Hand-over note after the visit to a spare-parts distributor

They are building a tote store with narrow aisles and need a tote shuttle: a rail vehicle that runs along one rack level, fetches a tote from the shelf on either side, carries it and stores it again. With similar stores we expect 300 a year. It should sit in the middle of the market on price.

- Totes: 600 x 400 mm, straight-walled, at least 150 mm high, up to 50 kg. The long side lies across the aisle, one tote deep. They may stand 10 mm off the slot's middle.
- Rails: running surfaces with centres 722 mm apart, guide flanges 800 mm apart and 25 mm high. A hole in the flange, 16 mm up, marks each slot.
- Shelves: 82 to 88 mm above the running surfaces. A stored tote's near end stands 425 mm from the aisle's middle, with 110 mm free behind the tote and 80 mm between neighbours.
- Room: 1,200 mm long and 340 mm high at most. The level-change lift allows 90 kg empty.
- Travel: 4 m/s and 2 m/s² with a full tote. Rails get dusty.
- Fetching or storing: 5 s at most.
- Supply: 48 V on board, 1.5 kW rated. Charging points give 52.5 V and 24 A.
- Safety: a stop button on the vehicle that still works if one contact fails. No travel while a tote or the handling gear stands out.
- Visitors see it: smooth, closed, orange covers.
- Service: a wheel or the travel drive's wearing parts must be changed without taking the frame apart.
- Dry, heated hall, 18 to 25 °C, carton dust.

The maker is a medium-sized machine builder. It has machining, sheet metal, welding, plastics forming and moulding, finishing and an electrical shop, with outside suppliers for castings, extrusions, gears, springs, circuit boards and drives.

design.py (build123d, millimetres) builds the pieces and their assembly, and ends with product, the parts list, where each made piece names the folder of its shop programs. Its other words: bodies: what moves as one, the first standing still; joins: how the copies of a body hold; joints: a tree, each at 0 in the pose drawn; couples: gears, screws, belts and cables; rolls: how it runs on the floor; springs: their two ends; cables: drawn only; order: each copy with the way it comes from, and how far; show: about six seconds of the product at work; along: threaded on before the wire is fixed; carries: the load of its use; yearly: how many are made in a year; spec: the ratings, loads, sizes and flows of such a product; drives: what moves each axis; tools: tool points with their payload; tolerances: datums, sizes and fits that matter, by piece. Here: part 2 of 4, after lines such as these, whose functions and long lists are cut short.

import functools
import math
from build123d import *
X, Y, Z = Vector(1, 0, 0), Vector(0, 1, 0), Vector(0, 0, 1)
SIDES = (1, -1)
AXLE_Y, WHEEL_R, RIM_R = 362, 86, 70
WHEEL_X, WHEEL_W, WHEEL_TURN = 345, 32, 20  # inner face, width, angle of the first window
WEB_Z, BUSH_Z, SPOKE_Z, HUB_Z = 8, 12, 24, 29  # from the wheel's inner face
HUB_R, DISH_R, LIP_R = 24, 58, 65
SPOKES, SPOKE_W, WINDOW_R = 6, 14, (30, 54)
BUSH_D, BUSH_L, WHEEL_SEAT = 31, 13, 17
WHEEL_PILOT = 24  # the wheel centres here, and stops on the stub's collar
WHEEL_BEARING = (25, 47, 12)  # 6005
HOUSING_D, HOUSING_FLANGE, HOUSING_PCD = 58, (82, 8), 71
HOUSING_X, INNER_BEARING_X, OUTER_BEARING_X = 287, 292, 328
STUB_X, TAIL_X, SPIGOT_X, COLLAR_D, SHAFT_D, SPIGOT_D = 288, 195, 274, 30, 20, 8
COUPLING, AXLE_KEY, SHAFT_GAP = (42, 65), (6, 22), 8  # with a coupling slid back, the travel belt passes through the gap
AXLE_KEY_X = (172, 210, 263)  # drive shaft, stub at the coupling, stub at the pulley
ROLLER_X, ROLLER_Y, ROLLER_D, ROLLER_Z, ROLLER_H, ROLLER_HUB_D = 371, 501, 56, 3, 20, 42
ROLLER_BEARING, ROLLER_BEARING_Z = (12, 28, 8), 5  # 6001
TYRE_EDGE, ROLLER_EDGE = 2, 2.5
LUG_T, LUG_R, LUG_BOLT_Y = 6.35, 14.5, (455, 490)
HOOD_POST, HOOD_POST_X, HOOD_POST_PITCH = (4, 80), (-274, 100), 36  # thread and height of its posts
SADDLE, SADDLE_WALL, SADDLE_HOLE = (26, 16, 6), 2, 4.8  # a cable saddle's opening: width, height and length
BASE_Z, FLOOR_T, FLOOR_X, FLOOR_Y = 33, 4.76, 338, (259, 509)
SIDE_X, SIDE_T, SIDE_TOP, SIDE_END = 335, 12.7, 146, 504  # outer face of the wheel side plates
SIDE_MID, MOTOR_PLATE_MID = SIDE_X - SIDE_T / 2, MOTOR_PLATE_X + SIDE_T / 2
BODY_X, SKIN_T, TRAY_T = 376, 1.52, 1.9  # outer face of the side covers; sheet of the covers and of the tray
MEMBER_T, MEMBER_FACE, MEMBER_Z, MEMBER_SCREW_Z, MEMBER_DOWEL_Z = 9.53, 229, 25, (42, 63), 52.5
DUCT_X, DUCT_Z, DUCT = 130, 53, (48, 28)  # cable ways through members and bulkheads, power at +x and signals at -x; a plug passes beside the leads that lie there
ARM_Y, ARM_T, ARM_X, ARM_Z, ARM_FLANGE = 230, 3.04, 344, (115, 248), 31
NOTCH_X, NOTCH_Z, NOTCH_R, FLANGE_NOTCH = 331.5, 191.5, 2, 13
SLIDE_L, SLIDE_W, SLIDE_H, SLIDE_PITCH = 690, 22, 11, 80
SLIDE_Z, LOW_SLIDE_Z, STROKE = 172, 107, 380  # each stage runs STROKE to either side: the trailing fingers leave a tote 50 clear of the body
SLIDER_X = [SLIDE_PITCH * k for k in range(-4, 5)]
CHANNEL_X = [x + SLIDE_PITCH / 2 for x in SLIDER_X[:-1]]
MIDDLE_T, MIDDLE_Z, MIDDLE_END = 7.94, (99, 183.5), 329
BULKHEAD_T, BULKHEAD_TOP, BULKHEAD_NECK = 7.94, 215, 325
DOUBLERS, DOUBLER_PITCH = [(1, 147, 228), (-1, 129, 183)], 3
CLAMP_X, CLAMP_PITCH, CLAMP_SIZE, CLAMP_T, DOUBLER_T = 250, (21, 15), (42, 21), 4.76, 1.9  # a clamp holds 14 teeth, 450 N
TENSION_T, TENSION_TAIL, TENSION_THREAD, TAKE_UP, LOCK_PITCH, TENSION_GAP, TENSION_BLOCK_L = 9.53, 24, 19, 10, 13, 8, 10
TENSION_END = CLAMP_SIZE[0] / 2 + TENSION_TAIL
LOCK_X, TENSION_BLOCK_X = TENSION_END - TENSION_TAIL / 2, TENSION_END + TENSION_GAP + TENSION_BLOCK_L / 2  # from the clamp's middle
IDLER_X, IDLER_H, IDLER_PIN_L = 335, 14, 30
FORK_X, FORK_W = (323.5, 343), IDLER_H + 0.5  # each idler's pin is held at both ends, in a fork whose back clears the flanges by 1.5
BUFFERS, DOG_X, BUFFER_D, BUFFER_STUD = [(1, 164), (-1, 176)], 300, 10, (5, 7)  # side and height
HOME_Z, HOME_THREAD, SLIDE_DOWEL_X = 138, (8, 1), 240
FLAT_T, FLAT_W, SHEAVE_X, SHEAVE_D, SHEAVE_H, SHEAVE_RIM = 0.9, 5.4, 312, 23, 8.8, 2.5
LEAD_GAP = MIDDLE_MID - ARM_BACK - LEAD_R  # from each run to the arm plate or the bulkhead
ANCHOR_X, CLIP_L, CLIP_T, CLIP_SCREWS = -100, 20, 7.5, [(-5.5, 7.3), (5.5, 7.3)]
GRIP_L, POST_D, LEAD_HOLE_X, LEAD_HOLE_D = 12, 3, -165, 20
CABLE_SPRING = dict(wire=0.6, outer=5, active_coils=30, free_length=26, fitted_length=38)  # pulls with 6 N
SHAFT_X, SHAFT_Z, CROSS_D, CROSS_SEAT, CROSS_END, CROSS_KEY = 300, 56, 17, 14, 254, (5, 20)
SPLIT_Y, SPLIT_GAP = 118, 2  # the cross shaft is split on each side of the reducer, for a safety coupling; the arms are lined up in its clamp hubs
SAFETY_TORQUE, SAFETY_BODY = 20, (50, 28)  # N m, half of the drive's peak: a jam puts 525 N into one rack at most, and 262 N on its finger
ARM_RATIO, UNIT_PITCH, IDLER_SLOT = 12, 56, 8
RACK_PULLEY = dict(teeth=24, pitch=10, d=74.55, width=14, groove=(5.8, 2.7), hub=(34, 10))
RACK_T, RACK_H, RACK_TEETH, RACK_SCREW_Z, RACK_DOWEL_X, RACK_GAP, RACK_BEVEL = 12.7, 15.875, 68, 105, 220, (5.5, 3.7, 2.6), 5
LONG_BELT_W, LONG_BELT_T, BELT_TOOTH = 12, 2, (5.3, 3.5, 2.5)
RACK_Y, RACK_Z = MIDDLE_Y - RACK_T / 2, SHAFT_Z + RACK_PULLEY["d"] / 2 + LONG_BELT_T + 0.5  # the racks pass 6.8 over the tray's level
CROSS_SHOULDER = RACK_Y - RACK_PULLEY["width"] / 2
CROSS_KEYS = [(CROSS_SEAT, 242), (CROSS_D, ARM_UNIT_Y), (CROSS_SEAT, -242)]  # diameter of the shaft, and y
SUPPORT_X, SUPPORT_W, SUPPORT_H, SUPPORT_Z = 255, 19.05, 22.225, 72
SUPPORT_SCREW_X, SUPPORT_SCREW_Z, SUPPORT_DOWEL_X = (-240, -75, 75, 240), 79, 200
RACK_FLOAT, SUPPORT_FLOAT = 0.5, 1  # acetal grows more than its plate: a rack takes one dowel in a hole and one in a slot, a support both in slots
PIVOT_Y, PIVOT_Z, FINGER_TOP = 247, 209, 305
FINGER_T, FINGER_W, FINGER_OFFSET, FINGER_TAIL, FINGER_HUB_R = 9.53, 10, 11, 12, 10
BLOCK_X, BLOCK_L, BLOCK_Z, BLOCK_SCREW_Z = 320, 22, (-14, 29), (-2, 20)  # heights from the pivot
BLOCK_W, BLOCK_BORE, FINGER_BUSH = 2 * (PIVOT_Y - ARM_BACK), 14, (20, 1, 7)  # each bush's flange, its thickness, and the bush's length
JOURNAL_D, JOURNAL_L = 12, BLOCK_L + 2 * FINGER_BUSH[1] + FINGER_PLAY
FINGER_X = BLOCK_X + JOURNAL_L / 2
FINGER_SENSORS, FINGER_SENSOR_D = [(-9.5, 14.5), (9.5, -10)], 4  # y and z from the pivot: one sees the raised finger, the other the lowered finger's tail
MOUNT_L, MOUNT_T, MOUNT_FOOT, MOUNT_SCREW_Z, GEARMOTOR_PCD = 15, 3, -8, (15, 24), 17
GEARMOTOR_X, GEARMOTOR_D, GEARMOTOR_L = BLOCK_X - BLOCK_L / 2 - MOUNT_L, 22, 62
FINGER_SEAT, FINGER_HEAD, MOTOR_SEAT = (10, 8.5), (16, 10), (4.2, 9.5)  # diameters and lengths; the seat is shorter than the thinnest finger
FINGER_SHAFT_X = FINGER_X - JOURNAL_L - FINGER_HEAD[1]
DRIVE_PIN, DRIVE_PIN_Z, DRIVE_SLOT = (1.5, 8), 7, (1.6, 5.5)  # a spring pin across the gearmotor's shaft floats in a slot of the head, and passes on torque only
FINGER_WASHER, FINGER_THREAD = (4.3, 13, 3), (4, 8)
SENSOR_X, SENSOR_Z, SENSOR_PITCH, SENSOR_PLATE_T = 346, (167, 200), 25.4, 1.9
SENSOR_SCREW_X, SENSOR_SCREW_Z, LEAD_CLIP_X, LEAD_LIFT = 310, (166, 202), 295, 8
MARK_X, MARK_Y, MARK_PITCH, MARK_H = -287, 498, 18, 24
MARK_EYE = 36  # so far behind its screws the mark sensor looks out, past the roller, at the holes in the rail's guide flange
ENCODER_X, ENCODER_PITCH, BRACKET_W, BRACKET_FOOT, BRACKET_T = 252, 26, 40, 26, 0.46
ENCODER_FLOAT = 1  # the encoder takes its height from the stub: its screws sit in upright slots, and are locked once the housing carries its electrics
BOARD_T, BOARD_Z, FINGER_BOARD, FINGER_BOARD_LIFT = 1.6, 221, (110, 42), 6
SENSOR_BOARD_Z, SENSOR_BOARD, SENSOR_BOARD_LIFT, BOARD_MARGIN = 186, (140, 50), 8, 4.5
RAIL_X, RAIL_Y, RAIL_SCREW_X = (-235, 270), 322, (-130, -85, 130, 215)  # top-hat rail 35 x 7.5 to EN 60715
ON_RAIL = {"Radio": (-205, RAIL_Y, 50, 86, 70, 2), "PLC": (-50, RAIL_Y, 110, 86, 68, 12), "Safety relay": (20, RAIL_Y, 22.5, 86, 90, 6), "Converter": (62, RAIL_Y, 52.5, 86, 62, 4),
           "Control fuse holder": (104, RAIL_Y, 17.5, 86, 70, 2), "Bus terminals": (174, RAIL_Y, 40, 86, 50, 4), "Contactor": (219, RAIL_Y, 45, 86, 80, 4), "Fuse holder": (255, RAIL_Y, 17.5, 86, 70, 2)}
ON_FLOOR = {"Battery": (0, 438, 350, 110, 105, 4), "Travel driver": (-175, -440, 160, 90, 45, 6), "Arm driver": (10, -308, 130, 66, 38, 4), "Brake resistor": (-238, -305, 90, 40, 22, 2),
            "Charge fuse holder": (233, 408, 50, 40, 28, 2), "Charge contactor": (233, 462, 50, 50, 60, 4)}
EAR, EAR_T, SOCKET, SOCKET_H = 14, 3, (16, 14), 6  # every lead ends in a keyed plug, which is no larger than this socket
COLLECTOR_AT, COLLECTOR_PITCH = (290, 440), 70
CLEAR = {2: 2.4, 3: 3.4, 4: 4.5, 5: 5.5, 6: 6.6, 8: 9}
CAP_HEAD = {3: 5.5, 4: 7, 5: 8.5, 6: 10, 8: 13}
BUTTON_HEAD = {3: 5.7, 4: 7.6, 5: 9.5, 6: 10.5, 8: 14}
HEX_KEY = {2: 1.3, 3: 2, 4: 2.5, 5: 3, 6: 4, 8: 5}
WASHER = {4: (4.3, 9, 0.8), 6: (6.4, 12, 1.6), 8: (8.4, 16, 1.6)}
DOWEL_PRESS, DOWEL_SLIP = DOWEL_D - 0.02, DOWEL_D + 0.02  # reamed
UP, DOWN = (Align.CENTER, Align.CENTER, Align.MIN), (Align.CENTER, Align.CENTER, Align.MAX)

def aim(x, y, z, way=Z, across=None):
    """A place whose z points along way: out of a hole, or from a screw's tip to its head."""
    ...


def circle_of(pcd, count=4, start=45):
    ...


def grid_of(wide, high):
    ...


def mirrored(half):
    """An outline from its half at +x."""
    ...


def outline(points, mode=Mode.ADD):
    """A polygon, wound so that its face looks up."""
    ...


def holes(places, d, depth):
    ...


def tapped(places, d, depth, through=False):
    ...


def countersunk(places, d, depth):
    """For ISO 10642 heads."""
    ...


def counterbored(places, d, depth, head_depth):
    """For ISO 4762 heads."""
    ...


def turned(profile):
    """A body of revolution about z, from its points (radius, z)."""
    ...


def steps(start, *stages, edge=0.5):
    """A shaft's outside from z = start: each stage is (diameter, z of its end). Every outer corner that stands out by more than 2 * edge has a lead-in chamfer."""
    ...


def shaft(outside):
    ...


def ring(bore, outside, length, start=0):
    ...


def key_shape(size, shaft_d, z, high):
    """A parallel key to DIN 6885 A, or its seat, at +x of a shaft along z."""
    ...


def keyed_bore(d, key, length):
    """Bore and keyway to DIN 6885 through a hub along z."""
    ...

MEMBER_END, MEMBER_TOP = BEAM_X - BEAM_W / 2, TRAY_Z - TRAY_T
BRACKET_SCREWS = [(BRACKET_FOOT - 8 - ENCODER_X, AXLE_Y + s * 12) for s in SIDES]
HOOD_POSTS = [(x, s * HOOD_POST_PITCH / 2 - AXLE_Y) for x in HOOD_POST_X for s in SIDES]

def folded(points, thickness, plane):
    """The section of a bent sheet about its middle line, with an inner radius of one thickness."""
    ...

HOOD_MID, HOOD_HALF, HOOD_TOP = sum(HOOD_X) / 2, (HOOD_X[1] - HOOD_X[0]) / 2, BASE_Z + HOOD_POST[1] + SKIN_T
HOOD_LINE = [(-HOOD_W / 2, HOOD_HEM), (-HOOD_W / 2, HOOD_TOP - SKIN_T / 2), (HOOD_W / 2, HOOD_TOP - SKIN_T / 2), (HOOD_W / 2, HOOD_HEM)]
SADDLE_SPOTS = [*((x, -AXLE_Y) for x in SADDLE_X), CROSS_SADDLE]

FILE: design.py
def make_axle_hood():
    on_top = lambda spots: [(x - HOOD_MID, y + AXLE_Y, HOOD_TOP) for x, y in spots]
    with BuildPart() as hood:
        extrude(folded(HOOD_LINE, SKIN_T, Plane.YZ), amount=HOOD_HALF, both=True)
        holes(on_top(HOOD_POSTS), CLEAR[HOOD_POST[0]], SKIN_T)
        holes(on_top(SADDLE_SPOTS), SADDLE_HOLE, SKIN_T)
    return hood.part


BRACKET_LINE = [(BRACKET_FOOT, BRACKET_T / 2), (BRACKET_T / 2, BRACKET_T / 2), (BRACKET_T / 2, WHEEL_R - BASE_Z + 10)]


def encoder_slots():
    with BuildSketch(Plane.YZ) as slots:
        with Locations(*[(s * ENCODER_PITCH / 2, WHEEL_R - BASE_Z) for s in SIDES]):
            SlotCenterToCenter(ENCODER_FLOAT, CLEAR[3], rotation=90)
    return slots.sketch


def make_encoder_bracket():  # thin enough to give with the stub's run-out
    with BuildPart() as bracket:
        extrude(folded(BRACKET_LINE, BRACKET_T, Plane.XZ), amount=BRACKET_W / 2, both=True)
        holes([(x + ENCODER_X, y - AXLE_Y, BRACKET_T) for x, y in BRACKET_SCREWS], CLEAR[4], BRACKET_T)
        extrude(encoder_slots(), amount=BRACKET_T, mode=Mode.SUBTRACT)
    return bracket.part


# ---------------------------------------------------------------- running gear (bearing housings, stubs and shafts: z is the distance from the shuttle's middle)

TREAD_T, RIB_EDGE = 6.5, 1  # a rib on the rim holds the tyre sideways, and leaves it this wall all round
RIB_R, RIB_HOLES = WHEEL_R - TREAD_T, (12, 5, 149)  # the tyre runs through holes in the rib, which carry the torque: number, diameter, circle
RIB_FLANK = [(RIM_R, 0), (RIM_R, TREAD_T), (RIB_R - RIB_EDGE, TREAD_T), (RIB_R, TREAD_T + RIB_EDGE)]
WHEEL_OUTSIDE = [*RIB_FLANK, *((r, WHEEL_W - z) for r, z in RIB_FLANK[::-1])]
WHEEL_FRONT = [(LIP_R, WHEEL_W), (DISH_R + 2, HUB_Z), (BUSH_D / 2 + 0.5, HUB_Z), (BUSH_D / 2, HUB_Z - 0.5), (BUSH_D / 2, BUSH_Z), (WHEEL_PILOT / 2, BUSH_Z), (WHEEL_PILOT / 2, WEB_Z)]
WHEEL_BACK = [(LIP_R - 1, 0), (DISH_R + 2, WEB_Z), (WHEEL_PILOT / 2, WEB_Z)]
WINDOW_EDGE = 1


def wheel_window():
    """One of the openings between the spokes."""
    half = math.pi / SPOKES
    tip = SPOKE_W / 2 / math.sin(half)
    with BuildSketch() as window:
        Circle(WINDOW_R[1])
        Circle(WINDOW_R[0], mode=Mode.SUBTRACT)
        outline([(tip, 0), *((tip + RIM_R * math.cos(half), s * RIM_R * math.sin(half)) for s in SIDES)], Mode.INTERSECT)
        fillet(window.vertices(), 4)
    return window.sketch


def rib_holes():
    count, d, pcd = RIB_HOLES
    with BuildPart() as pins:
        with Locations((0, 0, WHEEL_W / 2)), PolarLocations(pcd / 2, count):
            Cylinder(d / 2, WHEEL_W - 2 * TREAD_T)
    return pins.part


def make_wheel():
    with BuildPart() as wheel:
        add(turned(WHEEL_OUTSIDE + WHEEL_FRONT + WHEEL_BACK[-2::-1]))
        add(ring(2 * HUB_R, 2 * DISH_R, WHEEL_W, SPOKE_Z), mode=Mode.SUBTRACT)
        add(rib_holes(), mode=Mode.SUBTRACT)
        with BuildSketch():
            with PolarLocations(0, SPOKES):
                add(wheel_window())
        extrude(amount=WHEEL_W, mode=Mode.SUBTRACT)
        spokes = wheel.faces().filter_by(Plane.XY).filter_by(lambda f: abs(f.center().Z - SPOKE_Z) < 0.01)[0]
        chamfer([e for wire in spokes.inner_wires() if wire.length < 2 * math.pi * HUB_R - 1 for e in wire.edges()], WINDOW_EDGE)
    return wheel.part


def tread(core, outside, edge):
    """Polyurethane moulded on a core's outside."""
    low, high = core[0][1], core[-1][1]
    with BuildPart() as body:
        add(turned([*core[::-1], (outside, low), (outside, high)]))
        fillet(body.edges().filter_by(GeomType.CIRCLE).group_by(SortBy.RADIUS)[-1], edge)
    return body.part


def make_tyre():
    with BuildPart() as tyre:
        add(tread(WHEEL_OUTSIDE, WHEEL_R, TYRE_EDGE))
        add(rib_holes())
    return tyre.part


HOUSING_END, CLIP_W = SIDE_X + HOUSING_FLANGE[1], 1.85
SHOULDER_X = OUTER_BEARING_X + WHEEL_BEARING[2]
HOUSING_OUTSIDE = steps(HOUSING_X, (HOUSING_D - 0.04, SIDE_X), (HOUSING_FLANGE[0], HOUSING_END))
HOUSING_INSIDE = [(WHEEL_BEARING[1] / 2 + 0.5, HOUSING_X), (WHEEL_BEARING[1] / 2, HOUSING_X + 0.5), (WHEEL_BEARING[1] / 2, SHOULDER_X), (21, SHOULDER_X), (21, HOUSING_END)]
HOUSING_GROOVE = (49.5, INNER_BEARING_X - CLIP_W, INNER_BEARING_X)  # for a circlip DIN 472 47


def make_bearing_housing():  # takes two bearings 6005
    with BuildPart() as housing:
        add(turned(HOUSING_OUTSIDE + HOUSING_INSIDE[::-1]))
        add(ring(40, HOUSING_GROOVE[0], CLIP_W, HOUSING_GROOVE[1]), mode=Mode.SUBTRACT)
        tapped([(u, v, HOUSING_END) for u, v in circle_of(HOUSING_PCD)], 6, HOUSING_FLANGE[1], through=True)
    return housing.part


BEARING_SPACER = (42, WHEEL_BEARING[1] - 0.2, OUTER_BEARING_X - INNER_BEARING_X - WHEEL_BEARING[2])
INNER_SPACER = (WHEEL_BEARING[0] + 0.2, 31, BEARING_SPACER[2])


def make_bearing_spacer():  # between the outer rings
    return ring(*BEARING_SPACER)


def make_inner_spacer():  # between the inner rings: the second bearing is pressed home against it
    return ring(*INNER_SPACER)


STUB_STAGES = [(WHEEL_BEARING[0] + 0.01, SHOULDER_X), (COLLAR_D, WHEEL_X + WEB_Z), (WHEEL_PILOT - 0.04, WHEEL_X + BUSH_Z - 0.5), (WHEEL_SEAT, WHEEL_X + HUB_Z)]
DRIVE_STUB = steps(TAIL_X, (SHAFT_D, STUB_X), *STUB_STAGES)
IDLER_STUB = steps(SPIGOT_X, (SPIGOT_D, STUB_X), *STUB_STAGES)
STUB_GROOVE = (23.9, INNER_BEARING_X - 1.3, INNER_BEARING_X)  # for a circlip DIN 471 25


def stub(outside, keys):
    with BuildPart() as body:
        add(shaft(outside))
        add(ring(STUB_GROOVE[0], COLLAR_D, STUB_GROOVE[2] - STUB_GROOVE[1], STUB_GROOVE[1]), mode=Mode.SUBTRACT)
        for z in keys:
            add(key_shape(AXLE_KEY, SHAFT_D, z, SHAFT_D), mode=Mode.SUBTRACT)
    return body.part


def make_drive_stub():
    return stub(DRIVE_STUB, AXLE_KEY_X[1:])


def make_idler_stub():  # its spigot takes the measuring encoder
    return stub(IDLER_STUB, [])


def keyed_shaft(outside, key, seats):
    """seats: the shaft's diameter and z at each key."""
    with BuildPart() as body:
        add(shaft(outside))
        for d, z in seats:
            add(key_shape(key, d, z, d), mode=Mode.SUBTRACT)
    return body.part


DRIVE_SHAFT = (steps(SHAFT_GAP - TAIL_X, (SHAFT_D, TAIL_X - SHAFT_GAP), edge=0.8), AXLE_KEY, [(SHAFT_D, s * AXLE_KEY_X[0]) for s in SIDES])
CROSS_SHAFT = (steps(SPLIT_GAP / 2 - SPLIT_Y, (CROSS_D, SPLIT_Y - SPLIT_GAP / 2)), CROSS_KEY, CROSS_KEYS[1:2])
SHORT_CROSS_SHAFT = (steps(SPLIT_Y + SPLIT_GAP / 2, (CROSS_D, CROSS_SHOULDER), (CROSS_SEAT, CROSS_END)), CROSS_KEY, CROSS_KEYS[:1])


def make_drive_shaft():
    return keyed_shaft(*DRIVE_SHAFT)


def make_roller_lug():
    with BuildPart() as lug:
        with BuildSketch() as face:
            root, first, last = SIDE_X - 16, LUG_BOLT_Y[0] - 15, LUG_BOLT_Y[1] + 15
            with BuildLine():
                tip = CenterArc((ROLLER_X, ROLLER_Y), LUG_R, -22, 122)
                Polyline(tip @ 1, (root, last), (root, first), (ROLLER_X - 11, first), tip @ 0)
            make_face()
            fillet(face.vertices().filter_by(lambda v: v.X < ROLLER_X - 10), 4)
        extrude(amount=LUG_T / 2, both=True)
        holes([(SIDE_MID, y, LUG_T / 2) for y in LUG_BOLT_Y], CLEAR[6], LUG_T)
        holes([(ROLLER_X, ROLLER_Y, LUG_T / 2)], ROLLER_BEARING[0], LUG_T)
    return lug.part


ROLLER_SEAT_Z = ROLLER_BEARING_Z + 2 * ROLLER_BEARING[2]
ROLLER_RIB = (44, 4)  # its diameter, and its distance from each face; it keys the tread
ROLLER_OUTSIDE = steps(ROLLER_Z, (ROLLER_HUB_D, ROLLER_Z + ROLLER_RIB[1]), (ROLLER_RIB[0], ROLLER_Z + ROLLER_H - ROLLER_RIB[1]), (ROLLER_HUB_D, ROLLER_Z + ROLLER_H), edge=0)
ROLLER_INSIDE = [(ROLLER_BEARING[1] / 2 + 0.5, ROLLER_Z), (ROLLER_BEARING[1] / 2 - 0.005, ROLLER_Z + 0.5), (ROLLER_BEARING[1] / 2 - 0.005, ROLLER_SEAT_Z), (12.5, ROLLER_SEAT_Z), (12.5, ROLLER_Z + ROLLER_H)]
PIN_TOP, PIN_THREAD = BASE_Z - 0.5, 17
ROLLER_PIN = steps(ROLLER_BEARING_Z - 2.5, (16, ROLLER_BEARING_Z), (ROLLER_BEARING[0] - 0.02, PIN_TOP))
ROLLER_SPACER = (12.2, 16, BASE_Z - LUG_T - ROLLER_SEAT_Z)


def make_roller_hub():  # takes two bearings 6001
    return turned(ROLLER_OUTSIDE + ROLLER_INSIDE[::-1])


def make_roller_tread():
    return tread(ROLLER_OUTSIDE, ROLLER_D / 2, ROLLER_EDGE)


def make_roller_pin():
    with BuildPart() as pin:
        add(shaft(ROLLER_PIN))
        tapped([(0, 0, PIN_TOP)], 8, PIN_THREAD)
    return pin.part


def make_roller_spacer():
    return ring(*ROLLER_SPACER)


# ---------------------------------------------------------------- arms (hand is 1 at the control end, -1 at the drive end)

def make_cross_shaft():
    return keyed_shaft(*CROSS_SHAFT)


def make_short_cross_shaft():
    return keyed_shaft(*SHORT_CROSS_SHAFT)


SUPPORT_BED, SUPPORT_SINK = SHAFT_Z + RACK_PULLEY["d"] / 2 - BELT_TOOTH[2] - 0.1, 8
SUPPORT_CHANNEL, SUPPORT_REBATE = LONG_BELT_W + 0.6, (1, MEMBER_TOP - 0.5)  # the rebate clears the tray and the guide strip


def dowel_slots(places, travel):
    """In x and z; they set a height, and leave the length free."""
    with BuildSketch(Plane.XZ) as slots:
        with Locations(*places):
            SlotCenterToCenter(travel, DOWEL_SLIP)
    return slots.sketch


def support_slots():
    return dowel_slots([(s * SUPPORT_DOWEL_X, SUPPORT_SCREW_Z) for s in SIDES], SUPPORT_FLOAT)


def make_belt_support():  # holds the long belt's upper run in the rack
    with BuildPart() as support:
        with Locations((0, SUPPORT_W / 2, SUPPORT_Z)):
            Box(2 * SUPPORT_X, SUPPORT_W, SUPPORT_H, align=UP)
        with Locations((0, RACK_Y - MEMBER_FACE, SUPPORT_BED)):
            Box(2 * SUPPORT_X, SUPPORT_CHANNEL, SUPPORT_H, align=UP, mode=Mode.SUBTRACT)
        with Locations((0, 0, SUPPORT_REBATE[1])):
            Box(2 * SUPPORT_X, 2 * SUPPORT_REBATE[0], SUPPORT_H, align=UP, mode=Mode.SUBTRACT)
        counterbored([aim(x, SUPPORT_W, SUPPORT_SCREW_Z, Y) for x in SUPPORT_SCREW_X], 4, SUPPORT_W, SUPPORT_SINK)
        extrude(support_slots(), amount=-SUPPORT_W, mode=Mode.SUBTRACT)
    return support.part


RACK_SINK = 7
RACK_GAP_X = [(k - RACK_TEETH / 2 + 0.5) * RACK_PULLEY["pitch"] for k in range(RACK_TEETH)]


def rack_slot():
    return dowel_slots([(-RACK_DOWEL_X, RACK_SCREW_Z)], RACK_FLOAT)


def make_rack():  # meshes with the outer teeth of a belt T10
    mouth, root, deep = RACK_GAP
    with BuildPart() as rack:
        with BuildSketch(Plane.XZ):
            outline(mirrored([(ARM_X - RACK_BEVEL, RACK_Z), (ARM_X, RACK_Z + RACK_BEVEL), (ARM_X, RACK_Z + RACK_H)]))
            with Locations(*[(x, RACK_Z) for x in RACK_GAP_X]):
                outline(mirrored([(mouth / 2, 0), (root / 2, deep)]), Mode.SUBTRACT)
        extrude(amount=RACK_T / 2, both=True)
        counterbored([aim(x, -RACK_T / 2, RACK_SCREW_Z, -Y) for x in CHANNEL_X], 4, RACK_T, RACK_SINK)
        holes([aim(RACK_DOWEL_X, -RACK_T / 2, RACK_SCREW_Z, -Y)], DOWEL_SLIP, RACK_T)
        extrude(rack_slot(), amount=RACK_T / 2, both=True, mode=Mode.SUBTRACT)
    return rack.part


def middle_plate(hand):
    low, high, face = *MIDDLE_Z, MIDDLE_T / 2
    forks = [(-hand * side, z) for side, z, _ in DOUBLERS]
    with BuildPart() as plate:
        with BuildSketch(Plane.XZ):
            outline(mirrored([(MIDDLE_END, low), (MIDDLE_END, high)]))
            with Locations(*[(s * sum(FORK_X) / 2, z) for s, z in forks]):
                Rectangle(FORK_X[1] - FORK_X[0], IDLER_PIN_L)
                Rectangle(FORK_X[1] - FORK_X[0], FORK_W, mode=Mode.SUBTRACT)
            with Locations(*[(s * x, HOME_Z + 2) for s in SIDES for x in (85, 215)]):
                SlotOverall(100, 30, mode=Mode.SUBTRACT)
        extrude(amount=face, both=True)
        countersunk([aim(x, face, SLIDE_Z, Y) for x in CHANNEL_X] + [aim(x, -face, LOW_SLIDE_Z, -Y) for x in SLIDER_X], 4, MIDDLE_T)
        tapped([aim(x, face, RACK_SCREW_Z, Y) for x in CHANNEL_X], 4, MIDDLE_T, through=True)
        holes([aim(s * RACK_DOWEL_X, face, RACK_SCREW_Z, Y) for s in SIDES], DOWEL_PRESS, MIDDLE_T)
        tapped([aim(-s * DOG_X, face, z, Y) for s, z in BUFFERS], BUFFER_STUD[0], MIDDLE_T, through=True)
        holes([aim(s * IDLER_X, 0, z + IDLER_PIN_L / 2) for s, z in forks], DOWEL_PRESS, IDLER_PIN_L)
        tapped([aim(SHEAVE_X, 0, high)], 4, 9)
        holes([aim(0, face, HOME_Z, Y)], 6.1, 3)  # for the home magnet
    return plate.part


def make_control_middle_plate():
    return middle_plate(1)


def make_drive_middle_plate():
    return middle_plate(-1)


def make_cable_spring():
    return ring(CABLE_SPRING["outer"] - 2 * CABLE_SPRING["wire"], CABLE_SPRING["outer"], CABLE_SPRING["fitted_length"])


ARM_LINE = [(ARM_T / 2, ARM_Z[0]), (ARM_T / 2, ARM_Z[1] - ARM_T / 2), (ARM_FLANGE, ARM_Z[1] - ARM_T / 2)]
BLOCK_SCREWS = [(s * BLOCK_X, PIVOT_Z + z) for s in SIDES for z in BLOCK_SCREW_Z]


def clamp_screws(hand):
    return [(hand * side * CLAMP_X + u, z + v) for side, z, _ in DOUBLERS for u, v in grid_of(*CLAMP_PITCH)]


def arm_plate(hand):
    """The inner stage. Its face toward the tote is y = 0."""
    with BuildPart() as plate:
        extrude(folded(ARM_LINE, ARM_T, Plane.YZ), amount=ARM_X, both=True)
        with BuildSketch(Plane.XZ):  # the fingers swing through these notches
            with Locations(*[(s * ARM_X, NOTCH_Z) for s in SIDES]):
                RectangleRounded(2 * (ARM_X - NOTCH_X), ARM_Z[1], NOTCH_R, align=(Align.CENTER, Align.MIN))
        extrude(amount=FLANGE_NOTCH, both=True, mode=Mode.SUBTRACT)
        countersunk([aim(x, 0, z, -Y) for x, z in [*((x, SLIDE_Z) for x in SLIDER_X), *BLOCK_SCREWS]], 4, ARM_T)
        countersunk([aim(x, 0, z, -Y) for x, z in clamp_screws(hand)], 3, ARM_T)
    return plate.part


def make_control_arm_plate():
    return arm_plate(1)


def make_drive_arm_plate():
    return arm_plate(-1)


def make_belt_seat():
    with BuildPart() as seat:
        with BuildSketch():
            RectangleRounded(*CLAMP_SIZE, 1.5)
        extrude(amount=CLAMP_T)
        holes([(u, v, CLAMP_T) for u, v in grid_of(*CLAMP_PITCH)], CLEAR[3], CLAMP_T)
    return seat.part


def make_tension_slide():  # a belt seat with a tail; it lies on the bulkhead with z = 0
    with BuildPart() as body:
        with Locations((TENSION_TAIL / 2, 0)):
            Box(CLAMP_SIZE[0] + TENSION_TAIL, CLAMP_SIZE[1], TENSION_T, align=UP)
        with Locations((0, 0, CLAMP_T)):
            Box(*CLAMP_SIZE, TENSION_T, align=UP, mode=Mode.SUBTRACT)
        holes([(u, v, CLAMP_T) for u, v in grid_of(*CLAMP_PITCH)], CLEAR[3], CLAMP_T)
        tapped([(LOCK_X, s * LOCK_PITCH / 2, TENSION_T) for s in SIDES], 4, TENSION_T, through=True)
        tapped([aim(TENSION_END, 0, TENSION_T / 2, X)], 4, TENSION_THREAD)
    return body.part


def make_tension_block():  # the tension screw's head bears on it
    with BuildPart() as block:
        Box(TENSION_BLOCK_L, CLAMP_SIZE[1], TENSION_T, align=UP)
        tapped([(0, s * LOCK_PITCH / 2, TENSION_T) for s in SIDES], 4, TENSION_T, through=True)
        holes([aim(TENSION_BLOCK_L / 2, 0, TENSION_T / 2, X)], CLEAR[4], TENSION_BLOCK_L)
    return block.part


FINGER_EDGE = 1.2


def finger_outline():
    """The finger about its pivot; the tray lies toward -x of this sketch."""
    near, far = -FINGER_OFFSET - FINGER_W / 2, -FINGER_OFFSET + FINGER_W / 2
    with BuildSketch() as face:
        with BuildLine():
            hub = CenterArc((0, 0), FINGER_HUB_R, -70, 160)
            heel = CenterArc((0, 0), -near, 180, math.degrees(math.asin(FINGER_TAIL / -near)))  # round about the pivot, so that it swings clear over the cable sheave
            Polyline(hub @ 1, (far, FINGER_HUB_R), (far, FINGER_TOP - PIVOT_Z), (near, FINGER_TOP - PIVOT_Z), heel @ 0)
            Polyline(heel @ 1, (far + 2, -FINGER_TAIL), hub @ 0)
        make_face()
        fillet(face.vertices().filter_by(lambda v: v.X < -1 and abs(v.Y) > 1), 2)
    return face.sketch


def make_finger():
    with BuildPart() as finger:
        extrude(Plane.YZ * finger_outline(), amount=FINGER_T / 2, both=True)
        chamfer([e for f in finger.faces().filter_by(Plane.YZ) for e in f.edges()], FINGER_EDGE)
        holes([aim(FINGER_T / 2, 0, 0, X)], FINGER_SEAT[0], FINGER_T)
        tapped([aim(0, FINGER_HUB_R, 0, Y)], 4, FINGER_HUB_R - 2, through=True)
    return finger.part


def make_finger_block():
    with BuildPart() as block:
        with Locations((0, 0, BLOCK_Z[0])):
            Box(BLOCK_L, BLOCK_W, BLOCK_Z[1] - BLOCK_Z[0], align=UP)
        holes([aim(BLOCK_L / 2, 0, 0, X)], BLOCK_BORE, BLOCK_L)  # for two flanged bushes 12 x 14
        chamfer(block.edges().filter_by(GeomType.CIRCLE), 0.3)
        holes([aim(BLOCK_L / 2, y, z, X) for y, z in FINGER_SENSORS], FINGER_SENSOR_D + 0.1, BLOCK_L)
        tapped([aim(0, -BLOCK_W / 2, BLOCK_SCREW_Z[0], -Y)], 4, BLOCK_W / 2 - 2, through=True)
        tapped([aim(0, -BLOCK_W / 2, BLOCK_SCREW_Z[1], -Y)], 4, 8.5)
        tapped([aim(s * BLOCK_L / 2, 0, z, X * s) for s in SIDES for z in MOUNT_SCREW_Z], 3, 6.5)
    return block.part


MOUNT_STEP = MOUNT_SCREW_Z[0] - 4.5


def make_gearmotor_mount():  # the gearmotor bears on x = 0
    with BuildPart() as mount:
        with BuildSketch(Plane.XZ):
            outline([(0, MOUNT_FOOT), (MOUNT_T, MOUNT_FOOT), (MOUNT_T, MOUNT_STEP), (MOUNT_L, MOUNT_STEP), (MOUNT_L, BLOCK_Z[1]), (0, BLOCK_Z[1])])
        extrude(amount=BLOCK_W / 2 - 1, both=True)
        holes([aim(MOUNT_T, 0, 0, X)], 10.1, MOUNT_T)
        countersunk([aim(MOUNT_T, s * GEARMOTOR_PCD / 2, 0, X) for s in SIDES], 2, MOUNT_T)
        holes([aim(MOUNT_L, 0, z, X) for z in MOUNT_SCREW_Z], CLEAR[3], MOUNT_L)
        holes([aim(MOUNT_L, s * FINGER_SENSORS[0][0], FINGER_SENSORS[0][1], X) for s in SIDES], FINGER_SENSOR_D + 0.5, MOUNT_L)  # for the upper sensor's lead, on either hand
    return mount.part


FINGER_SHAFT_END = FINGER_X + FINGER_SEAT[1]
FINGER_SHAFT = steps(FINGER_SHAFT_X, (FINGER_HEAD[0], FINGER_X - JOURNAL_L), (JOURNAL_D - 0.03, FINGER_X), (FINGER_SEAT[0] - 0.03, FINGER_SHAFT_END), edge=0.3)
FINGER_MID, FLAT_R, FLAT_L = FINGER_X + FINGER_T / 2, 4.3, 6.35


def make_finger_shaft():  # its head takes the tote's pull, so that the gearmotor need not
    with BuildPart() as body:
        add(shaft(FINGER_SHAFT))
        holes([aim(0, 0, FINGER_SHAFT_X, -Z)], *MOTOR_SEAT)
        with Locations((0, 0, FINGER_SHAFT_X)):
            Box(DRIVE_SLOT[0], FINGER_HEAD[0], DRIVE_SLOT[1], align=UP, mode=Mode.SUBTRACT)
        tapped([(0, 0, FINGER_SHAFT_END)], *FINGER_THREAD)
        with Locations((FLAT_R, 0, FINGER_MID)):
            Box(2, FINGER_SEAT[0], FLAT_L, align=(Align.MIN, Align.CENTER, Align.CENTER), mode=Mode.SUBTRACT)
    return body.part


def board_holes(size):
    return grid_of(size[0] - 2 * BOARD_MARGIN, size[1] - 2 * BOARD_MARGIN)


def board(size):
    with BuildPart() as body:
        Box(*size, BOARD_T, align=UP)
        holes([(u, v, BOARD_T) for u, v in board_holes(size)], 3.2, BOARD_T)
    return body.part


def make_finger_board():  # drives the two fingers of one arm
    return board(FINGER_BOARD)


def make_sensor_board():  # gathers the sensors of one housing
    return board(SENSOR_BOARD)

# ---------------------------------------------------------------- standard parts and bought units, to their catalogue sizes

@functools.cache
def fastener(name):
    """A screw, nut, washer, dowel or insert by its standard's name."""
    standard, size = name.split()
    d, *rest = [float(v) for v in size.lstrip("M").split("x")]
    length = rest[0] if rest else 0
    shank = [(d / 2, 0), (d / 2, 0.1 * d - length), (0.4 * d, -length), (0, -length)]
    if standard == "ISO7089":
        return ring(*WASHER[d])
    if standard == "ISO2338":
        return shaft(steps(0, (d, length), edge=0.1 * d))
    if standard == "INSERT":
        return ring(d, d + 1, length, -length)
    with BuildPart() as part:
        if standard in ("ISO4017", "ISO7040", "ISO4035"):
            high = {"ISO4017": 5.3, "ISO7040": 6.8, "ISO4035": 4}[standard]
            with BuildSketch():
                RegularPolygon(6.5, 6, major_radius=False)
            extrude(amount=high)
            add(turned([(0, 0), (6.5, 0), (7.6, 0.8), (7.6, high - 0.8), (6.5, high), (0, high)]), mode=Mode.INTERSECT)
            if standard == "ISO4017":
                add(turned([(0, 0), *shank]))
            else:
                if standard == "ISO7040":
                    Cylinder(6.1, 9.2, align=UP)
                Cylinder(d / 2, 20, mode=Mode.SUBTRACT)
            return part.part
        if standard == "ISO4762":
            top, key, r = d, HEX_KEY[d] + (1 if d > 4 else 0.5), CAP_HEAD[d] / 2
            add(turned([(0, top), (r - 0.1 * d, top), (r, 0.9 * d), (r, 0), *shank]))
        elif standard == "ISO7380":
            top, key, r = 0.55 * d, HEX_KEY[d], BUTTON_HEAD[d] / 2
            add(turned([(0, top), (0.42 * d, top), (0.75 * r, 0.65 * top), (r, 0.15 * top), (r, 0), *shank]))
        elif standard == "ISO10642":
            top, key = 0, HEX_KEY[d]
            add(turned([(0, 0), (1.12 * d, 0), (d / 2, -0.62 * d), *shank[1:]]))
        else:
            top, key = 0, d / 2
            add(turned([(0, 0), *shank]))
        with BuildSketch(Plane.XY.offset(top)):
            RegularPolygon(key / 2, 6, major_radius=False)
        extrude(amount=-0.4 * d, mode=Mode.SUBTRACT)
    return part.part


def bearing_rings(size, shoulder):
    bore, outside, wide = size
    return ring(bore, shoulder, wide), ring(shoulder + 0.4, outside, wide)


def circlip(bore, outside, thick):
    with BuildPart() as clip:
        add(ring(bore, outside, thick))
        Box(outside, 0.22 * outside, thick, align=(Align.MIN, Align.CENTER, Align.MIN), mode=Mode.SUBTRACT)
    return clip.part


def locking_bush():
    with BuildPart() as bush:
        add(ring(WHEEL_SEAT, BUSH_D, BUSH_L))
        with Locations((0, 0, BUSH_L)), PolarLocations((WHEEL_SEAT + BUSH_D) / 4, 8):
            Cylinder(3.3, 4, align=UP)
        with BuildSketch(Plane.XY.offset(BUSH_L + 4)):
            with PolarLocations((WHEEL_SEAT + BUSH_D) / 4, 8):
                RegularPolygon(1.5, 6, major_radius=False)
        extrude(amount=-2.2, mode=Mode.SUBTRACT)
    return bush.part


def square(size, corner, low, high):
    with BuildPart() as block:
        with Locations((0, 0, low)):
            Box(size, size, high - low, align=UP)
        chamfer(block.edges().filter_by(Axis.Z), corner)
    return block.part


MOTOR_FLANGE, MOTOR_SHAFT_L, MOTOR_PLUG_H, HUB_SEAT = 8, 30, 10, 4


def motor_plugs(unit):
    """Power and encoder sockets, on the motor's +y side."""
    return [(0, unit["size"] / 2 + MOTOR_PLUG_H, -unit["gear"] - z) for z in (30, unit["motor"] - 16)]


def hub_screw(unit, y):
    """The screw that draws the reducer's slit input hub shut on the motor's shaft."""
    return aim(unit["motor_shaft"] / 2 + 3.5, y, 16 - unit["gear"], Y)


def motor_adapter(unit, *hollow):
    """The back of a reducer's case, and the room for what turns in it: hollow is that room's outline, from the front."""
    size, back, seat = unit["size"], -unit["gear"], unit["motor_pilot"] / 2 + 0.02
    Cylinder(size / 2 - 0.2, -back, align=DOWN)
    add(square(size, 4, back, back + 22))
    add(turned([*hollow, (size / 2 - 10, back + 3), (seat, back + 3), (seat, back), (0, back)]), mode=Mode.SUBTRACT)
    holes([aim(u, v, back, -Z) for u, v in circle_of(unit["motor_pcd"])], unit["motor_bolt"], 12)
    holes([hub_screw(unit, size / 2)], 8, size / 2)


def hub_end(unit):
    return MOTOR_SHAFT_L + 8 - unit["gear"]


def input_hub(unit, *onward):
    size, back = unit["size"], -unit["gear"]
    with BuildPart() as hub:
        add(shaft(steps(back + 4, (size - 26, hub_end(unit)), *onward)))
        holes([aim(0, 0, back, -Z)], unit["motor_shaft"], MOTOR_SHAFT_L + 1)
        with Locations((0, 0, back)):
            Box(size, 1.5, MOTOR_SHAFT_L + 1, align=(Align.MIN, Align.CENTER, Align.MIN), mode=Mode.SUBTRACT)
        holes([hub_screw(unit, size / 2)], 7.6, size / 2 - HUB_SEAT)
        holes([hub_screw(unit, HUB_SEAT)], CLEAR[4], HUB_SEAT)
        holes([hub_screw(unit, 0)], 4, size / 2)
    return hub.part


def reducer(unit):
    """Case, output and input of a planetary reducer. Its face is z = 0, and its output shaft points to +z."""
    size, nose, neck = unit["size"], unit["pilot_l"], unit["shaft"] / 2 + 3
    with BuildPart() as case:
        add(square(size, 4, -14, 0))
        Cylinder(unit["pilot"] / 2, nose, align=UP)
        motor_adapter(unit, (0, nose), (neck, nose), (neck, -22), (size / 2 - 10, -22))
        holes(circle_of(unit["pcd"]), unit["bolt"], 12)
    with BuildPart() as output:
        add(shaft(steps(hub_end(unit) + 0.5, (size - 20.4, -22.2), (2 * neck - 0.2, nose + 1), (unit["shaft"], unit["reach"]))))
        add(key_shape(AXLE_KEY, unit["shaft"], unit["reach"] - 15, AXLE_KEY[0]))
    return case.part, output.part, input_hub(unit)


QUILL_D, QUILL_COLLAR, PINION_D = 26, 10, 14


def angle_face(unit):
    return aim(0, -unit["wide"] / 2, 0, -Y, -Z)


def quill_screw(unit, r):
    """The set screw in the collar of the hollow output, r from its axis."""
    return aim(r, (unit["wide"] + QUILL_COLLAR) / 2, 0, X)


def angle_reducer(unit):
    """Case, hollow output and input of a right-angle planetary reducer. The output lies along y, the motor toward -z, and the pilot stands on the face at -y."""
    size, half = unit["size"], unit["wide"] / 2
    face, step = angle_face(unit), hub_end(unit) + 0.2
    with BuildPart() as case:
        Box(size, 2 * half, size)
        chamfer(case.edges().filter_by(Axis.Y), 3)
        with Locations(face):
            Cylinder(unit["pilot"] / 2, 3, align=UP)
        motor_adapter(unit, (0, 0), (PINION_D / 2 + 0.2, 0), (PINION_D / 2 + 0.2, step), (size / 2 - 10, step))
        holes([face * Pos(0, 0, 3)], QUILL_D + 0.2, 2 * half + 3)
        holes(on(face, *map(Pos, circle_of(unit["pcd"]))), unit["bolt"], 12)
    with BuildPart() as output:
        with Locations(face):
            Cylinder(QUILL_D / 2, 2 * half + QUILL_COLLAR, align=DOWN)
            keyed_bore(CROSS_D, CROSS_KEY[0], 2 * half + QUILL_COLLAR)
        holes([quill_screw(unit, QUILL_D / 2)], 4, QUILL_D / 2)
    return case.part, output.part, input_hub(unit, (PINION_D, -QUILL_D / 2 - 0.5))


def servo(unit):
    """Case and rotor of the servo motor behind that reducer."""
    size, face = unit["size"], -unit["gear"]
    back = face - unit["motor"]
    with BuildPart() as case:
        add(square(size, 4, face - MOTOR_FLANGE, face))
        add(square(size, 0.3 * size, back, face - MOTOR_FLANGE))
        chamfer(case.faces().sort_by(Axis.Z)[0].edges(), 3)
        add(ring(unit["motor_shaft"] + 0.2, unit["motor_pilot"], 2.5, face))
        with Locations(*motor_plugs(unit)):
            Box(18, MOTOR_PLUG_H, 20, align=(Align.CENTER, Align.MAX, Align.CENTER))
        add(shaft(steps(back + 32, (0.55 * size, face - 12), (unit["motor_shaft"] + 0.2, face), edge=0.2)), mode=Mode.SUBTRACT)
        holes([(u, v, face) for u, v in circle_of(unit["motor_pcd"])], CLEAR[unit["motor_bolt"]], MOTOR_FLANGE)
    return case.part, shaft(steps(back + 32.2, (0.55 * size - 0.6, face - 12.2), (unit["motor_shaft"], face + MOTOR_SHAFT_L)))


def gearmotor():
    """Case and shaft of a finger's gearmotor. Its face is z = 0."""
    with BuildPart() as case:
        add(shaft(steps(-GEARMOTOR_L, (GEARMOTOR_D - 2, 10 - GEARMOTOR_L), (GEARMOTOR_D, 0), (10, 2), edge=0.4)))
        holes([(0, 0, 2)], 4.1, 12)
        holes([(s * GEARMOTOR_PCD / 2, 0) for s in SIDES], 2, 5)
    with BuildPart() as output:
        add(shaft(steps(-9.9, (4, 12), edge=0.3)))
        holes([aim(0, 2, DRIVE_PIN_Z, Y)], DRIVE_PIN[0], 4)
    return case.part, output.part


def spring_pin(d, length):
    """A slit tube, as it sits in its hole."""
    with BuildPart() as pin:
        add(ring(0.6 * d, d, length))
        Box(d, 0.1 * d, length, align=(Align.MIN, Align.CENTER, Align.MIN), mode=Mode.SUBTRACT)
    return pin.part


def finger_bush():
    """The underside of its flange is z = 0."""
    flange, thick, length = FINGER_BUSH
    return turned([(JOURNAL_D / 2, thick), (flange / 2, thick), (flange / 2, 0), (BLOCK_BORE / 2, 0), (BLOCK_BORE / 2, thick - length), (JOURNAL_D / 2, thick - length)])


def toothed(pulley):
    wide, deep = pulley["groove"]
    with BuildSketch() as rim:
        Circle(pulley["d"] / 2)
        with PolarLocations(pulley["d"] / 2, pulley["teeth"], start_angle=90):
            outline([(0.2, -wide / 2), (0.2, wide / 2), (-deep, 0.33 * wide), (-deep, -0.33 * wide)], Mode.SUBTRACT)
    return rim.sketch


RACK_HUB_SCREW = 12


def timing_pulley(pulley, bore, key, screw_z, flanged=False):
    """Keyed at +x, with a set screw M5 at +y. The hub, and the one flange if it has one, lie at +z."""
    half = pulley["width"] / 2
    with BuildPart() as body:
        extrude(toothed(pulley), amount=half, both=True)
        add(ring(bore, *pulley["hub"], half))
        if flanged:
            add(ring(bore, pulley["d"] + 6, 1.2, half - 1.2))
        keyed_bore(bore, key, half + pulley["hub"][1])
        holes([aim(0, pulley["d"] / 2, screw_z, Y)], 5, pulley["d"] / 2)
    return body.part


IDLER_SLEEVE = 17


def long_belt_idler():
    with BuildPart() as wheel:
        extrude(toothed(RACK_PULLEY), amount=RACK_PULLEY["width"] / 2, both=True)
        Cylinder(8.1, RACK_PULLEY["width"], mode=Mode.SUBTRACT)
    return ring(8.1, 16, IDLER_SLEEVE, MEMBER_FACE - RACK_Y), wheel.part


def small_idler(d, high, rim, bore, sleeve):
    """Sleeve and flanged wheel of an idler that stands on z = 0."""
    low, top, r, inside = 0.8, high - 0.8, d / 2, sleeve / 2 + 0.1
    return ring(bore, sleeve, high), turned([(inside, low), (r + rim, low), (r + rim, low + 0.7), (r, low + 0.7), (r, top - 0.7), (r + rim, top - 0.7), (r + rim, top), (inside, top)])


def sheave():
    """An idler whose sleeve takes a countersunk screw."""
    plain, wheel = small_idler(SHEAVE_D, SHEAVE_H, SHEAVE_RIM, CLEAR[4], 11)
    with BuildPart() as sleeve:
        add(plain)
        countersunk([(0, 0, SHEAVE_H)], 4, SHEAVE_H)
    return sleeve.part, wheel


def belt(pulley, centres, wide, thick, outer_tooth=None):
    """A closed toothed belt round two like pulleys; a double-sided one has its outer teeth halfway between the inner ones."""
    r, run, turn = pulley["d"] / 2, centres / pulley["pitch"], pulley["teeth"] / 2
    groove, deep = pulley["groove"]

    def teeth(shift):
        half = [Pos(centres / 2 - k * pulley["pitch"], 0) if k < run else Pos(-centres / 2, 0) * Rot(0, 0, 180 * (k - run) / turn) for k in (i + shift for i in range(round(run + turn)))]
        return Locations(*half, *(Rot(0, 0, 180) * place for place in half))

    with BuildPart() as band:
        with BuildSketch():
            SlotCenterToCenter(centres, 2 * (r + thick))
            SlotCenterToCenter(centres, 2 * r + 0.02, mode=Mode.SUBTRACT)
            with teeth(0):
                outline(mirrored([(groove / 2 - 0.25, r + 0.2), (0.33 * groove - 0.2, r - deep + 0.2)]))
            if outer_tooth:
                with teeth(0.5):
                    outline(mirrored([(outer_tooth[0] / 2, r + thick - 0.2), (outer_tooth[1] / 2, r + thick + outer_tooth[2])]))
        extrude(amount=wide / 2, both=True)
    return band.part


def hub_screws(spots):
    """The screws of a coupling, across the slit at -x."""
    r = COUPLING[0] / 2
    seats = [aim(5.5 - r, r, z, Y) for z in spots]
    holes(seats, CAP_HEAD[6] + 0.5, r - 5)
    with Locations(*on(seats, Pos(0, 0, 5 - r))):
        Cylinder(CAP_HEAD[6] / 2, 6, align=UP)


def clamp_coupling(bore, key):
    """A slit sleeve, which four screws of its own draw shut."""
    outside, length = COUPLING
    with BuildPart() as body:
        add(shaft(steps(-length / 2, (outside, length / 2), edge=0.8)))
        keyed_bore(bore, key, length)
        Box(outside, 1.5, length, align=(Align.MAX, Align.CENTER, Align.CENTER), mode=Mode.SUBTRACT)
        hub_screws(k * length / 4 for k in (-1.5, -0.5, 0.5, 1.5))
    return body.part


def safety_coupling():
    """Two slit clamp hubs, and between them the case of the balls and disc springs."""
    (outside, length), (case, wide) = COUPLING, SAFETY_BODY
    hub_z = [s * (length + wide) / 4 for s in SIDES]
    with BuildPart() as body:
        add(shaft(steps(-length / 2, (outside, -wide / 2), (case, wide / 2), (outside, length / 2), edge=0.8)))
        Cylinder(CROSS_D / 2, length, mode=Mode.SUBTRACT)
        with Locations(*[(0, 0, z) for z in hub_z]):
            Box(outside, 1.5, (length - wide) / 2, align=(Align.MAX, Align.CENTER, Align.CENTER), mode=Mode.SUBTRACT)
        hub_screws(hub_z)
    return body.part


UNIT_EAR, UNIT_SCREW = 7, 20


def flange_bearing():
    with BuildPart() as case:
        with BuildSketch():
            SlotCenterToCenter(UNIT_PITCH, 16)
            Ellipse(UNIT_PITCH / 2 + 4, 19)
        extrude(amount=UNIT_EAR)
        Cylinder(20.5, 16, align=UP)
        Cylinder(13.1, 40, mode=Mode.SUBTRACT)
        holes([(s * UNIT_PITCH / 2, 0, UNIT_EAR) for s in SIDES], 7, UNIT_EAR)
    with BuildPart() as inner:
        add(ring(CROSS_D, 26, 22, 2))
        holes([aim(0, 13, UNIT_SCREW, Y)], 4, 13)
    return case.part, inner.part


SLIDE_WALL = 4.4


def slide():
    """Channel and slider of a two-way telescopic ball slide. The channel's back is y = 0."""
    with BuildPart() as channel:
        with BuildSketch(Plane((0, 0, 0), x_dir=Z, z_dir=-X)):
            outline(mirrored([(SLIDE_W / 2 - 1.5, 0), (SLIDE_W / 2, -1.5), (SLIDE_W / 2, -10.2), (7, -10.2), (7, -9), (8.2, -7.4), (7, -5.8), (7, -SLIDE_WALL)]))
        extrude(amount=SLIDE_L / 2, both=True)
        holes([aim(x, 0, 0, Y) for x in CHANNEL_X], 4, SLIDE_WALL)
    with BuildPart() as slider:
        with BuildSketch(Plane((0, 0, 0), x_dir=Z, z_dir=-X)):
            outline(mirrored([(5.6, -SLIDE_WALL - 0.3), (6.9, -5.9), (8.1, -7.4), (6.9, -8.9), (5.6, -9), (5.6, -SLIDE_H)]))
        extrude(amount=SLIDE_L / 2, both=True)
        holes([aim(x, -SLIDE_H, 0, -Y) for x in SLIDER_X], 4, SLIDE_H)
    return channel.part, slider.part


def belt_clamp():
    """A toothed clamping plate for a belt AT3 x 10."""
    with BuildPart() as clamp:
        Box(*CLAMP_SIZE, CLAMP_T, align=UP)
        Box(CLAMP_SIZE[0], 10.2, DOUBLER_T, align=UP, mode=Mode.SUBTRACT)
        with Locations((0, 0, 0.8)), GridLocations(DOUBLER_PITCH, 0, CLAMP_SIZE[0] // DOUBLER_PITCH, 1):
            Box(1.2, 10.2, DOUBLER_T, align=UP)
        holes([(u, v, CLAMP_T) for u, v in grid_of(*CLAMP_PITCH)], 3, CLAMP_T)
    return clamp.part


def stop_pin():
    with BuildPart() as pin:
        add(shaft(steps(-BUFFER_STUD[1], (BUFFER_STUD[0], 0), (BUFFER_D, 8), edge=0.4)))
        with BuildSketch(Plane.XY.offset(8)):
            RegularPolygon(HEX_KEY[BUFFER_STUD[0]] / 2, 6, major_radius=False)
        extrude(amount=-3, mode=Mode.SUBTRACT)
    return pin.part


def cable_jaws(length, low, high, start, end):
    """A block that straddles the finger cable, from y = low to high; the wall beside the cable is z = 0."""
    with BuildPart() as block:
        with Locations((0, low, start)):
            Box(length, high - low, end - start, align=(Align.CENTER, Align.MIN, Align.MIN))
        with Locations((0, 0, LEAD_GAP)):
            Box(length, FLAT_W, FLAT_T, mode=Mode.SUBTRACT)
    return block.part


def cable_clip():
    """It goes over two standoffs, and its screws draw the jaws shut."""
    with BuildPart() as clip:
        add(cable_jaws(CLIP_L, -FLAT_W / 2, 11.6, 0, CLIP_T))
        holes([aim(u, v, 0, -Z) for u, v in CLIP_SCREWS], 6.2, FINGER_BOARD_LIFT)
        holes([(u, v, CLIP_T) for u, v in CLIP_SCREWS], CLEAR[3], CLIP_T)
    return clip.part


def cable_grip():
    """The cable leaves it sideways, and the spring hooks into the eye at its end."""
    with BuildPart() as grip:
        add(cable_jaws(GRIP_L, -4.2, FLAT_W / 2, 0.7, 5.3))
        with Locations((2 - GRIP_L / 2, 0, LEAD_GAP)):
            Box(4, FLAT_W, FLAT_T)
        with Locations((6 - GRIP_L / 2, 0, LEAD_GAP)):
            Box(4, FLAT_W, 3, align=UP, mode=Mode.SUBTRACT)
        holes([(1.5 - GRIP_L / 2, 0, 5.3)], 1.5, 5.3)
    return grip.part


def spring_post():
    return shaft(steps(-6, (POST_D, 0), (5, 0.4), (POST_D, 5.6), (5, 6.6), edge=0))


def lead_clip(bore):
    wall = 1.7
    with BuildPart() as clip:
        Box(10, 12, 1.5, align=UP)
        Box(6, bore + 2 * wall, LEAD_LIFT + bore / 2 + wall, align=UP)
        holes([aim(3, 0, LEAD_LIFT, X)], bore, 6)
    return clip.part


def bushing(d):
    return turned([(d / 2 - 1.5, 1.2), (d / 2 + 2, 1.2), (d / 2 + 2, 0), (d / 2, 0), (d / 2, -7.4), (d / 2 - 0.5, -7.9), (d / 2 - 1.5, -7.9)])


def duct_bushing():
    """An oblong grommet; the face under its lip is z = 0."""
    long, wide = DUCT
    with BuildPart() as grommet:
        for grow, high in ((4, 1.2), (0, -BULKHEAD_T)):
            with BuildSketch():
                SlotOverall(long + grow, wide + grow)
                SlotOverall(long - 3, wide - 3, mode=Mode.SUBTRACT)
            extrude(amount=high)
    return grommet.part


def cable_saddle():
    """A loop whose top opens for the cables, which run along y; its split arrowhead snaps into the sheet under z = 0."""
    (wide, high, long), wall, stem = SADDLE, SADDLE_WALL, SADDLE_HOLE / 2 - 0.05
    with BuildPart() as saddle:
        with BuildSketch(Plane.XZ):
            with Locations((0, wall + high / 2)):
                RectangleRounded(wide + 2 * wall, high + 2 * wall, wall)
                RectangleRounded(wide, high, 1, mode=Mode.SUBTRACT)
            with Locations((wide / 2 - wall, high + 1.5 * wall)):
                Rectangle(0.5, wall, mode=Mode.SUBTRACT)
        extrude(amount=long / 2, both=True)
        add(turned([(0, 0), (stem, 0), (stem, -SKIN_T), (stem + 0.4, -SKIN_T), (stem - 0.8, -6), (0, -6)]))
        Box(2, long, 6, align=DOWN, mode=Mode.SUBTRACT)
    return saddle.part


def rack_sensor(thick, side_view=False):
    """It is screwed on by its face y = 0, and looks along +x, or out of that face."""
    with BuildPart() as sensor:
        Box(20, thick, 31, align=(Align.MIN, Align.MIN, Align.CENTER))
        chamfer(sensor.edges().filter_by(Axis.Y), 0.8)
        if side_view:
            holes([aim(14, 0, 0, -Y)], 8, 0.5)
        else:
            with Locations((20, thick / 2, 0)):
                Box(1, thick - 3, 22, mode=Mode.SUBTRACT)
        holes([aim(3, 0, s * SENSOR_PITCH / 2, -Y) for s in SIDES], 3, 8)
    return sensor.part


def mark_sensor():
    """It looks along -x, and is screwed on either way up."""
    with BuildPart() as sensor:
        with Locations((0, -MARK_EYE / 2)):
            Box(28, MARK_EYE + 14, MARK_H)
        chamfer(sensor.edges().filter_by(Axis.Y), 3)
        holes([aim(-14, -MARK_EYE, 0, -X)], 9, 0.5)
        holes([(s * MARK_PITCH / 2, 0, MARK_H / 2) for s in SIDES], 3, MARK_H)
    return sensor.part


ENCODER_L, ENCODER_SCREW = 28, 32


def encoder():
    """Case and hollow shaft; the case's back is z = 0."""
    with BuildPart() as case:
        add(shaft(steps(0, (38, ENCODER_L))))
        holes([(0, 0, ENCODER_L)], 14.2, 12)
        holes([aim(s * ENCODER_PITCH / 2, 0, 0, -Z) for s in SIDES], 3, 7)
    with BuildPart() as hub:
        add(ring(SPIGOT_D, 14, STUB_X - 0.5 - ENCODER_X - 16.2, 16.2))
        holes([aim(0, 7, ENCODER_SCREW, Y)], 3, 7)
    return case.part, hub.part


def collector():
    with BuildPart() as block:
        Box(44, 90, 14, align=DOWN)
        with Locations((0, 0, -14)), GridLocations(22, 0, 2, 1):
            Box(10, 70, 8, align=DOWN)
        chamfer(block.edges().filter_by(Axis.X).group_by(Axis.Z)[0], 6)
        Box(3, 80, 20, align=DOWN)  # an insulating rib parts the shoes
        holes([(0, s * COLLECTOR_PITCH / 2) for s in SIDES], 5, 10)
    return block.part


def top_hat_rail():
    with BuildPart() as rail:
        with BuildSketch(Plane.YZ.offset(RAIL_X[0])):
            outline(mirrored([(13.5, 0), (13.5, 6.5), (17.5, 6.5), (17.5, 7.5), (12.5, 7.5), (12.5, 1)]))
        extrude(amount=RAIL_X[1] - RAIL_X[0])
        holes([(x, 0, 1) for x in RAIL_SCREW_X], CLEAR[4], 1)
    return rail.part


def sockets(name):
    """The mouths of a unit's sockets, in its own coordinates: two rows on its top."""
    _, _, length, width, high, count = {**ON_RAIL, **ON_FLOOR}[name]
    row = count // 2
    return [((k - (row - 1) / 2) * length / row, s * (width / 2 - 13), high + SOCKET_H) for s in (-1, 1) for k in range(row)]
